Our lab customers keep asking for a way to put a plain one-inch tube, gauge or probe on a CF40 chamber port without welding it or marking it. The tube may be metal or glass, 25.4 mm within 0.13. So I want a CF40 to tube adapter with a coupling you work by hand. Fingers get about 2.5 N m out of it, and that has to seal. Somebody will crank it to 10 N m one day, and that mustn't ruin it. The tube should always stop at the same depth. It's for vacuum down to 1e-8 mbar, never overpressure, with overnight bakes at 150 °C. Any permanent joint must pass a helium test at 1e-9 mbar l/s. No zinc and no grease anywhere on it, please.

The port side is fixed by the standard: flange 69.3 to 70 mm across and 12.7 to 13 thick, six M6 or 1/4-28 bolts on 58.7, copper gasket 48.15 x 37 x 2. The knife edge is on 41.9, 0.65 below the face with a 20 degree flank, in a 48.3 recess. The bolts go in from our side, with 12 mm washers and an open spanner whose head is 24 mm wide, while the adapter is fully assembled. Leave a clear passage of at least 20 mm, and stay under 55 mm from the port face with the coupling open for a tube, because there are heater jackets above.

We'd sell about 600 a year, and it should cost us no more than 90 euros to make, without gasket and bolts. We're an ordinary vacuum hardware firm: machining, sheet work and welding in house, a clean room for washing and leak testing, and suppliers for castings, forgings, mouldings, coatings, heat treatment and standard seals.

## Design

## What the vacuum and the hand ask for

The air pushes a closed tube inward with π/4 × 25.4² × 0.101 = 51 N, so the tube needs a solid stop. The walls hardly notice the pressure: at the thinnest vacuum wall, 0.1 × 12.65 / 1.55 = 0.8 MPa. Three things are harder: sealing on a tube that varies by 0.26 mm with only 2.5 N m, surviving 10 N m, and leaving room for a spanner.

## Choosing the seal and the layout

| Question | Option | Verdict |
|---|---|---|
| Tube seal | Metal ferrule | Bites the tube; no use on glass |
| | O-ring in a fixed groove | Always squeezed. At about 3 N/mm round 80 mm, and friction 0.5, the tube needs 120 N to enter |
| | O-ring squeezed after the tube is in | **Chosen**: light entry, then a firm seal |
| Flange and coupling | One piece | Needs a 69.3 × 41.9 mm cylinder, 1.26 kg of steel |
| | Two pieces, welded | **Chosen**: cylinders of 0.38 and 0.31 kg; the cost aim decides |
| Weld position | Outside | Leaves the crevice between the pieces open to vacuum |
| | Vacuum side | **Chosen**: the crevice faces the air |
| Coupling height | Nut close to the flange | Shorter, but the spanner fouls it |
| | Nut raised on a neck | **Chosen**: the height limit allows it |

A 24 mm spanner head centred on a bolt reaches in to 58.7 − 24 = 34.7 mm diameter. The nut is 39.6 mm across, so it must stay above the bolt heads. The neck below it is 31.2 mm, which the spanner clears. The nut's skirt never comes nearer than 16.5 mm to the flange's back. The height is then 12.7 flange + 16.5 gap + 17.5 nut + 2.3 opening travel = 49.0 mm.

## A ring that lets the tube in

The ring is a standard 25.07 × 2.62 mm. At these nominal sizes, even the smallest tube, 25.27 mm, stretches it slightly. It lies in a 30.9 mm counterbore, which keeps it within 0.3 mm of centre.

The seat's angle matters. A ring between a tube and a cone locks once friction exceeds the tangent of half the cone's angle to the axis. At 45 degrees that is 0.41, which dry rubber can exceed. At 70 degrees it is 0.70. A flat seat would be freer still, but would do less to push the ring inward onto the tube. I take 70 degrees, with a 15 degree taper below it that leads the tube into the socket. Rubber stickier than 0.7 could still wedge as the tube enters, and a glass tube twisted in can break and cut the hand. The ring is therefore bought with a bonded PTFE coating.

The taper also gives the rubber room. The ring's volume is 469 mm³. I estimate 0.62 mm of squeeze when hand-tight, which leaves a pocket of 670 mm³ round a nominal tube: 70% full. With about 6% growth at 150 °C it is 74% full.

## Pushing without twisting

A nut bearing directly on the ring would drag the rubber round. A loose sleeve goes between them: the nut's lip slips on the sleeve's collar, and the sleeve's flat nose presses straight down.

The ring needs an estimated 500 N. Thread and lip together have an effective arm of 1.27/2π + 0.1 × 17.05/cos 30° + 0.1 × 14.8 = 3.65 mm at friction 0.1, so the hand supplies 1.8 N m. Dry stainless at friction 0.3 would need 5.3 N m. Grease is banned, and so is a brass nut, because of its zinc. The nut therefore gets 15 µm of bonded PTFE film on its thread and under its lip, which also prevents galling. The lead angle is only 0.7 degrees, so the thread holds its setting.

## Somewhere safe for 10 N m to go

If the nose stopped on the ring's seat, overtightening would mark a sealing face. Instead the collar lands on the body's end after 0.82 mm of travel, with the nose still 1.3 mm above the top of the seat. At hand-tight the collar is 0.2 mm clear, so the rubber still takes the load.

The ring must survive the stop too. One at its thick limit, 2.70 mm, swells to about 530 mm³ in a bake. Round the largest tube, a 30 degree taper 1.8 mm long would leave it 490 mm³, so it would need 108% of its pocket. The 15 degree taper is 3.9 mm long and leaves 591 mm³: 90% full, with the seat as wide. The last tenth allows for the ring's coating and for turning tolerances.

At friction 0.1, 10 N m gives 10 / 0.00365 = 2,740 N. On the 79 mm² landing that is 35 MPa. The nut's 2.5 mm lip is worked harder: 2,740 / (π × 35.2) × 2.8 mm arm gives 69 N mm per mm, or about 67 MPa in bending. Annealed 316L yields at roughly 170 MPa or more.

## Welding close to a knife edge

The body's spigot is 25.3 mm in a 25.4 mm bore, with its end flush with the recess floor. Its wall is 1.55 mm. A groove 3 mm wide and 1.8 mm deep leaves a flange lip of the same 1.55 mm, so both edges melt together without filler. The groove also lengthens the heat's path to the knife edge. Behind the weld, a 0.15 mm gap round the neck opens to the air.

Two slots 1.3 mm deep cross the flange's outer face between bolts. The bolted gasket fills 1.0 mm of each recess, so helium can pass its rim and reach the seal.

## Materials and making 600 a year

Tooling for castings or forgings would be spread over only 600 sets a year, and the sealing faces and threads would still need cutting. Every metal piece is therefore cut from bar.

| Piece | Material | Process | What it asks of the shape |
|---|---|---|---|
| Flange | 304L | Back, rim and bore turned; holes and slots cut on the mill; sealing face turned last | R0.5 at the flank's foot; 2 mm slots; 6.7 mm drilled holes |
| Body | 316L | Weld end turned, then socket, seat, counterbore and thread in one chucking | Thread runs out over the thinner neck |
| Sleeve | 316L | Turned, reversed to face the collar, tumbled | Plain steps, broken edges |
| Nut | 316L | Turned, knurled, bored, threaded; reversed to face the top; film-coated | 3 mm thread relief; knurl proud of the skirt |
| O-ring | FKM, PTFE-coated | Bought | Standard size |

Both steels are low-carbon and weld well. The flange contains the most steel, so it takes the cheaper grade.

## Assembly

1. Wash flange and body. Enter the spigot from the flange's back, down to its shoulder.
2. Weld from the gasket side with the knife edge shielded. Clean, then test with helium before any rubber goes in.
3. Lay in the dry O-ring, drop in the sleeve nose first, and screw on the nut.

The ring can be changed later with the flange still bolted on, and must be once its coating wears through. How many tube entries that takes is still to be tested before release, because a worn ring could wedge on glass.

## Check against the brief

| Target | Verdict |
|---|---|
| CF40 port | Met: 69.3 × 12.7 mm, six 6.7 mm holes on 58.7, standard knife edge |
| Tube 25.4 ± 0.13, unmarked | Fit met: largest tube 25.53 in a 25.65 socket, touched by rubber at the seal. Sealing at both limits to be tested |
| Seals within 2.5 N m | To be tested; estimate 1.8 at friction 0.1 |
| Survives 10 N m | Nut: estimate 67 MPa at its lip; to be tested. Ring: a thick one, then baked, fills 90% of its pocket |
| Same tube depth | Met: solid step 18.7 mm below the body's end |
| 1e-8 mbar; joint 1e-9 mbar l/s | To be tested |
| 150 °C bake | To be tested; FKM suits it, pocket 74% full when hand-tight |
| No zinc or grease | Met |
| Passage 20 mm | Met: 22.2 |
| Under 55 mm open | Met: 49.0 |
| Bolts and spanner | Met: neck 31.2 inside the 34.7 sweep; washers clear the nut |
| 90 euros | Not costed; piece, weld and coating prices for 600 a year must be added up before release. Served by the two-piece build, no dies and a standard ring |

These weak spots remain:

- The metal stop means extra tightening cannot seal a tube far under size.
- Only friction resists pull-out, so the adapter must never see overpressure.
- The ring's PTFE coating may cost some tightness and grip. This stays open: if the coated ring fails the tests below, its coating must change.

Sealing at 2.5 N m, and entry, leaks and pull-out on dry glass, are to be tested with the coated ring.

design.py (build123d, millimetres) builds the pieces and their assembly, and ends with product, the parts list, where each made piece names the folder of its shop programs. Its other words: bodies: what moves as one, the first standing still; joins: how the copies of a body hold; joints: a tree, each at 0 in the pose drawn; stops: copies that meet at the end of a range; followers: pushed along until they touch; springs: their two ends; order: each copy with the way it comes from, and how far; show: about six seconds of the product at work; comes_out: pulls right out; yearly: how many are made in a year; spec: the ratings, loads, sizes and flows of such a product.

FILE: design.py
"""Vacuum adapter: CF40 flange to an O-ring quick coupling for 1 in tube."""
from math import radians, sin, tan

from build123d import *


EDGE = 0.2  # broken edges
ROOT_CLEAR = 0.4  # chamfers that clear the inside corners of flange and body

# Flange: CF40 (2.75 in), fixed, with clear holes
FLANGE_D, FLANGE_T, RIM_CHAMFER = 69.3, 12.7, 0.7
BOLTS, BOLT_CIRCLE, BOLT_HOLE, BOLT_SINK = 6, 58.7, 6.7, 7.7
RECESS_D, RECESS_DEPTH = 48.3, 1.2  # centres the CF40 copper gasket
KNIFE_D, KNIFE_DEPTH, KNIFE_FLANK, KNIFE_BACK = 41.9, 0.65, 20, 70  # CF40 knife edge
FLOOR_D = KNIFE_D - 2 * (RECESS_DEPTH - KNIFE_DEPTH) / tan(radians(KNIFE_BACK))
FLANK_DEPTH = KNIFE_DEPTH + (RECESS_D - KNIFE_D) / 2 * tan(radians(KNIFE_FLANK))  # at the recess wall
FOOT_R = 0.5  # the cutter's radius, where the flank meets the wall
SLOTS, SLOT_W, SLOT_DEPTH, SLOT_ANGLE = 2, 2, 1.3, 30  # leak-test slots, open to the room behind the gasket's rim
PILOT_D, NECK_SEAT_DEPTH = 25.4, 6.5  # stepped bore for the body
NECK_SEAT_D = 31.5  # leaves a fine gap round the neck, which vents the back of the weld
WELD_LIP_D, TREPAN_W, TREPAN_DEPTH = 28.5, 3, 1.8  # a relief groove leaves a weld lip as thick as the spigot's wall

# Body: quick coupling for 25.4 tube, measured from its weld end
TUBE_D = 25.4
SOCKET_D, THROUGH_D, NECK_D = TUBE_D + 0.25, 22.2, 31.2
STOP_Z = 22
BODY_L, SPIGOT_D = 40.7, PILOT_D - 0.1
SPIGOT_L = FLANGE_T - NECK_SEAT_DEPTH - RECESS_DEPTH
THREAD_D, PITCH, THREAD_L, THREAD_CHAMFER = 34.925, 1.27, 12, 0.9  # 1-3/8-20 UN
THREAD_PLAY = 0.18  # on the pitch diameter, half from each piece: near the middle of class 2A in 2B
GLAND_D, GLAND_DEPTH, GLAND_LEAD = 30.9, 5, 0.6  # counterbore: centres the ring, and leaves it room to open over a tube
SEAT_ANGLE = 70  # to the axis: the ring's seat, too flat for an entering tube to wedge the ring
TAPER_ANGLE, TAPER_L = 15, 3.9  # under the seat: leads the tube in, and gives even a thick ring at the stop room to swell when hot
TAPER_D = SOCKET_D + 2 * TAPER_L * tan(radians(TAPER_ANGLE))
SEAT_L = (GLAND_D - TAPER_D) / 2 / tan(radians(SEAT_ANGLE))
RUN_OUT = (THREAD_D - NECK_D) / 2
LEAD_ANGLE = 15  # lead-ins for ring and tube
GLAND_MOUTH = GLAND_D + 2 * GLAND_LEAD * tan(radians(LEAD_ANGLE))

# O-ring: AS568-120, 70 Shore A, with a bonded PTFE coating so that a dry tube slides in
RING_ID, CORD = 25.07, 2.62

# Sleeve, measured from its nose
NOSE_L = 3.7  # hand-tight on a tube the collar is still clear of the body; it lands only against overtightening
NOSE_D, COLLAR_D, COLLAR_T = GLAND_D - 0.1, 33.2, 2.3
SLEEVE_L = NOSE_L + COLLAR_T
SLEEVE_LEAD = 1.5
SLEEVE_MOUTH = SOCKET_D + 2 * SLEEVE_LEAD * tan(radians(LEAD_ANGLE))

# Nut, measured from its open end
NUT_D, NUT_L, NUT_CHAMFER, SKIRT_D = 39.6, 17.5, 0.8, 38.1
MOUTH_D, LIP_T = 25.8, 2.5
KNURL_L, KNURL_TEETH, KNURL_DEPTH = 7, 150, 0.25
RELIEF_D, RELIEF_W = 35.2, 3  # thread relief under the lip
FILM_UM = 15  # bonded PTFE on the thread and under the lip, against galling: friction 0.1
BACKED_OFF = 1.5  # the nut stands open, ready for a tube

# Heights in the assembly
BODY_TOP = RECESS_DEPTH + BODY_L
SEAT_TOP = BODY_TOP - GLAND_DEPTH
RING_Z = SEAT_TOP - (GLAND_D - RING_ID - CORD) / 2 / tan(radians(SEAT_ANGLE)) + CORD / 2 / sin(radians(SEAT_ANGLE))
SLEEVE_Z = RING_Z + CORD / 2
NUT_Z = SLEEVE_Z + SLEEVE_L + BACKED_OFF + LIP_T - NUT_L
STROKE = SLEEVE_Z + NOSE_L - BODY_TOP

# Degrees of the nut
TOUCH = -360 * BACKED_OFF / PITCH  # its lip meets the sleeve
TIGHT = TOUCH - 360 * STROKE / PITCH  # the sleeve's collar lands on the body's end
OFF = 360 * (BODY_TOP - NUT_Z) / PITCH  # it leaves the thread

ON_END = (Align.CENTER, Align.CENTER, Align.MIN)


def rims(piece, d):
    """The circular edges of diameter d, lowest first."""
    return piece.edges().filter_by(GeomType.CIRCLE).filter_by(lambda e: abs(2 * e.radius - d) < 0.001).sort_by(Axis.Z)


def make_flange():
    with BuildPart() as flange:
        Cylinder(FLANGE_D / 2, FLANGE_T, align=ON_END)
        chamfer(rims(flange, FLANGE_D), RIM_CHAMFER)
        with BuildSketch(Plane.XZ) as recess:  # wall, flank, knife edge, floor and weld relief
            Polygon((0, 0), (RECESS_D / 2, 0), (RECESS_D / 2, FLANK_DEPTH), (KNIFE_D / 2, KNIFE_DEPTH),
                    (FLOOR_D / 2, RECESS_DEPTH), (0, RECESS_DEPTH), align=None)
            fillet(recess.vertices().sort_by(Axis.Y)[-1], FOOT_R)
            with Locations((WELD_LIP_D / 2, RECESS_DEPTH)):
                Rectangle(TREPAN_W, TREPAN_DEPTH, align=Align.MIN)
        revolve(axis=Axis.Z, mode=Mode.SUBTRACT)
        with Locations((0, 0, FLANGE_T)):
            CounterBoreHole(PILOT_D / 2, NECK_SEAT_D / 2, NECK_SEAT_DEPTH)
            with PolarLocations(BOLT_CIRCLE / 2, BOLTS):
                CounterSinkHole(BOLT_HOLE / 2, BOLT_SINK / 2, counter_sink_angle=90)
        chamfer(rims(flange, BOLT_HOLE)[:BOLTS], EDGE)  # on the sealing face
        chamfer(rims(flange, PILOT_D)[-1], ROOT_CLEAR)
        with BuildSketch():  # the slots cross the outer face only, clear of the knife
            with PolarLocations((RECESS_D + FLANGE_D) / 4, SLOTS, SLOT_ANGLE):
                SlotCenterToCenter((FLANGE_D - RECESS_D) / 2, SLOT_W)
        extrude(amount=SLOT_DEPTH, mode=Mode.SUBTRACT)
    return flange.part


def make_body():
    with BuildPart() as body:
        Cylinder(SPIGOT_D / 2, SPIGOT_L, align=ON_END)
        with Locations((0, 0, SPIGOT_L)):
            Cylinder(NECK_D / 2, BODY_L - SPIGOT_L, align=ON_END)
        with Locations((0, 0, BODY_L - THREAD_L - RUN_OUT)):
            Cone(NECK_D / 2, THREAD_D / 2, RUN_OUT, align=ON_END)
        with Locations((0, 0, BODY_L - THREAD_L)):
            Cylinder(THREAD_D / 2, THREAD_L, align=ON_END)
        chamfer(rims(body, THREAD_D)[-1], THREAD_CHAMFER)
        chamfer(rims(body, NECK_D)[0], ROOT_CLEAR)
        with BuildSketch(Plane.XZ):  # through bore, tube stop, socket, taper, seat, counterbore, lead-in
            seat = BODY_L - GLAND_DEPTH
            Polygon((0, 0), (THROUGH_D / 2, 0), (THROUGH_D / 2, STOP_Z), (SOCKET_D / 2, STOP_Z),
                    (SOCKET_D / 2, seat - SEAT_L - TAPER_L), (TAPER_D / 2, seat - SEAT_L), (GLAND_D / 2, seat),
                    (GLAND_D / 2, BODY_L - GLAND_LEAD), (GLAND_MOUTH / 2, BODY_L), (0, BODY_L), align=None)
        revolve(axis=Axis.Z, mode=Mode.SUBTRACT)
        chamfer(rims(body, THROUGH_D)[-1], EDGE)
    return body.part


def make_o_ring():
    with BuildPart() as ring:
        Torus((RING_ID + CORD) / 2, CORD / 2)
    return ring.part


def make_sleeve():
    with BuildPart() as sleeve:
        Cylinder(NOSE_D / 2, SLEEVE_L, align=ON_END)
        with Locations((0, 0, NOSE_L)):
            Cylinder(COLLAR_D / 2, COLLAR_T, align=ON_END)
        Hole(SOCKET_D / 2)
        with Locations((0, 0, SLEEVE_L - SLEEVE_LEAD)):
            Cone(SOCKET_D / 2, SLEEVE_MOUTH / 2, SLEEVE_LEAD, align=ON_END, mode=Mode.SUBTRACT)
        chamfer([rims(sleeve, SOCKET_D)[0], rims(sleeve, NOSE_D)[0], *rims(sleeve, COLLAR_D)], EDGE)
    return sleeve.part


def make_nut():
    with BuildPart() as nut:
        Cylinder(SKIRT_D / 2, NUT_L, align=ON_END)
        with Locations((0, 0, NUT_L - KNURL_L)):
            Cylinder(NUT_D / 2, KNURL_L, align=ON_END)
        Hole(MOUTH_D / 2)
        Cylinder(THREAD_D / 2, NUT_L - LIP_T, align=ON_END, mode=Mode.SUBTRACT)
        with Locations((0, 0, NUT_L - LIP_T - RELIEF_W)):
            Cylinder(RELIEF_D / 2, RELIEF_W, align=ON_END, mode=Mode.SUBTRACT)
        chamfer(rims(nut, NUT_D)[-1], NUT_CHAMFER)
        chamfer([rims(nut, NUT_D)[0], rims(nut, SKIRT_D)[0], rims(nut, THREAD_D)[0], *rims(nut, MOUTH_D)], EDGE)
        with BuildSketch(Plane.XY.offset(NUT_L - KNURL_L)):  # straight knurl, 90 degree teeth
            with PolarLocations(NUT_D / 2 - KNURL_DEPTH, KNURL_TEETH):
                flank = 1.2 * KNURL_DEPTH
                Polygon((0, 0), (flank, -flank), (flank, flank), align=None)
        extrude(amount=KNURL_L, mode=Mode.SUBTRACT)
    return nut.part


if __name__ == "__main__":
    assembly = Compound(children=[
        Location((0, 0, 0)) * make_flange(),  # Flange-1
        Location((0, 0, RECESS_DEPTH)) * make_body(),  # Body-1
        Location((0, 0, RING_Z)) * make_o_ring(),  # O-ring-1
        Location((0, 0, SLEEVE_Z)) * make_sleeve(),  # Sleeve-1
        Location((0, 0, NUT_Z)) * make_nut(),  # Nut-1
    ])

product = {
    "name": "CF40 flange to 1 in O-ring quick coupling",
    "yearly": 600,
    "pieces": {
        "Flange": {"folder": "flange", "material": "stainless steel 304L", "finish": "stainless steel"},
        "Body": {"folder": "body", "material": "stainless steel 316L", "finish": "stainless steel",
                 "threads": [{"male": True, "d": THREAD_D, "pitch": PITCH, "from": [0, 0, BODY_L], "to": [0, 0, BODY_L - THREAD_L]}]},
        "O-ring": {"bought": f"ORING {RING_ID}x{CORD}", "material": "rubber FKM", "finish": "black rubber"},
        "Sleeve": {"folder": "sleeve", "material": "stainless steel 316L", "finish": "stainless steel"},
        "Nut": {"folder": "nut", "material": "stainless steel 316L", "finish": "stainless steel",
                "threads": [{"male": False, "d": THREAD_D, "pitch": PITCH, "from": [0, 0, 0], "to": [0, 0, NUT_L - LIP_T - RELIEF_W]}]},
    },
    "bodies": {"frame": ["Flange-1", "Body-1", "O-ring-1"], "sleeve": ["Sleeve-1"], "nut": ["Nut-1"]},
    "joins": [["Body-1", "Flange-1", "weld"]],  # TIG, unbroken round the spigot's end, on the vacuum side only
    "joints": [
        # The thread locks itself (lead 0.7 degrees).
        {"name": "nut", "type": "screw", "on": "frame", "moves": "nut", "at": [0, 0, NUT_Z], "axis": [0, 0, 1],
         "pitch": PITCH, "range": [TIGHT, OFF], "comes_out": True},
        # Nothing stops the sleeve at 0: it can also turn, rise to the open nut, and lift out once that is off
        {"name": "sleeve", "type": "slide", "on": "frame", "moves": "sleeve", "at": [0, 0, SLEEVE_Z], "axis": [0, 0, 1],
         "range": [-STROKE, 0]},
    ],
    "followers": [{"joint": "sleeve", "between": ["Sleeve-1", "Nut-1"], "toward": 1}],  # the squeezed ring holds it against the nut's lip
    "springs": [{"copy": "O-ring-1", "from": ["frame", [0, 0, RING_Z - CORD / 2]], "to": ["sleeve", [0, 0, RING_Z + CORD / 2]]}],
    "stops": [{"joint": "sleeve", "at": -STROKE, "between": ["Sleeve-1", "Body-1"]}],  # flat on flat; the nose stays clear of the seat
    "order": [
        {"put": ["Flange-1"]},
        {"put": ["Body-1"], "from": [0, 0, 1], "travel": 20},  # welded, cleaned and leak-tested before the rubber goes in
        {"put": ["O-ring-1"], "from": [0, 0, 1], "travel": 20},
        {"put": ["Sleeve-1"], "from": [0, 0, 1], "travel": 20},
        {"put": ["Nut-1"], "from": [0, 0, 1], "travel": 20},
    ],
    "show": [{"move": {"nut": TOUCH}, "seconds": 1}, {"move": {"nut": TIGHT}, "seconds": 1.5},
             {"move": {"nut": OFF}, "seconds": 2.5}, {"move": {"nut": 0}, "seconds": 1.5}],
    "spec": {
        "size": [FLANGE_D, FLANGE_D, NUT_Z + NUT_L], "grams": 420,
        "mates": [["Flange-1", "CF40 flange", [0, 0, 0], [0, 0, -1]],
                  ["Body-1", "quick coupling 25.4", [0, 0, NUT_Z + NUT_L], [0, 0, 1]]],
        "vacuum": ["Flange-1", "Body-1", "O-ring-1"], "mbar": 1e-8, "bake_c": 150, "range_c": [-20, 150],
        "wetted": ["Flange-1", "Body-1", "O-ring-1"], "meets": ["air", "N2", "He"], "bar": 1,  # absolute: no overpressure
        "flows": [{"of": "air", "bar": 1, "in": [0, 0, NUT_Z + NUT_L - 1], "out": [0, 0, RECESS_DEPTH + 1], "bore": 22}],
        "work": [{"drive": "nut", "by": "hand", "out": "sleeve", "travel": STROKE, "newtons": 500}],  # at about 2 N m
        "loads": [{"in": "Body-1", "bar": 1},  # the atmosphere presses from outside
                  {"on": "Body-1", "newtons": 51, "way": [0, 0, -1], "at": [TUBE_D / 2, 0, RECESS_DEPTH + STOP_Z]},  # air on a closed tube
                  {"joint": "nut", "newton_metres": 2}],
    },
}
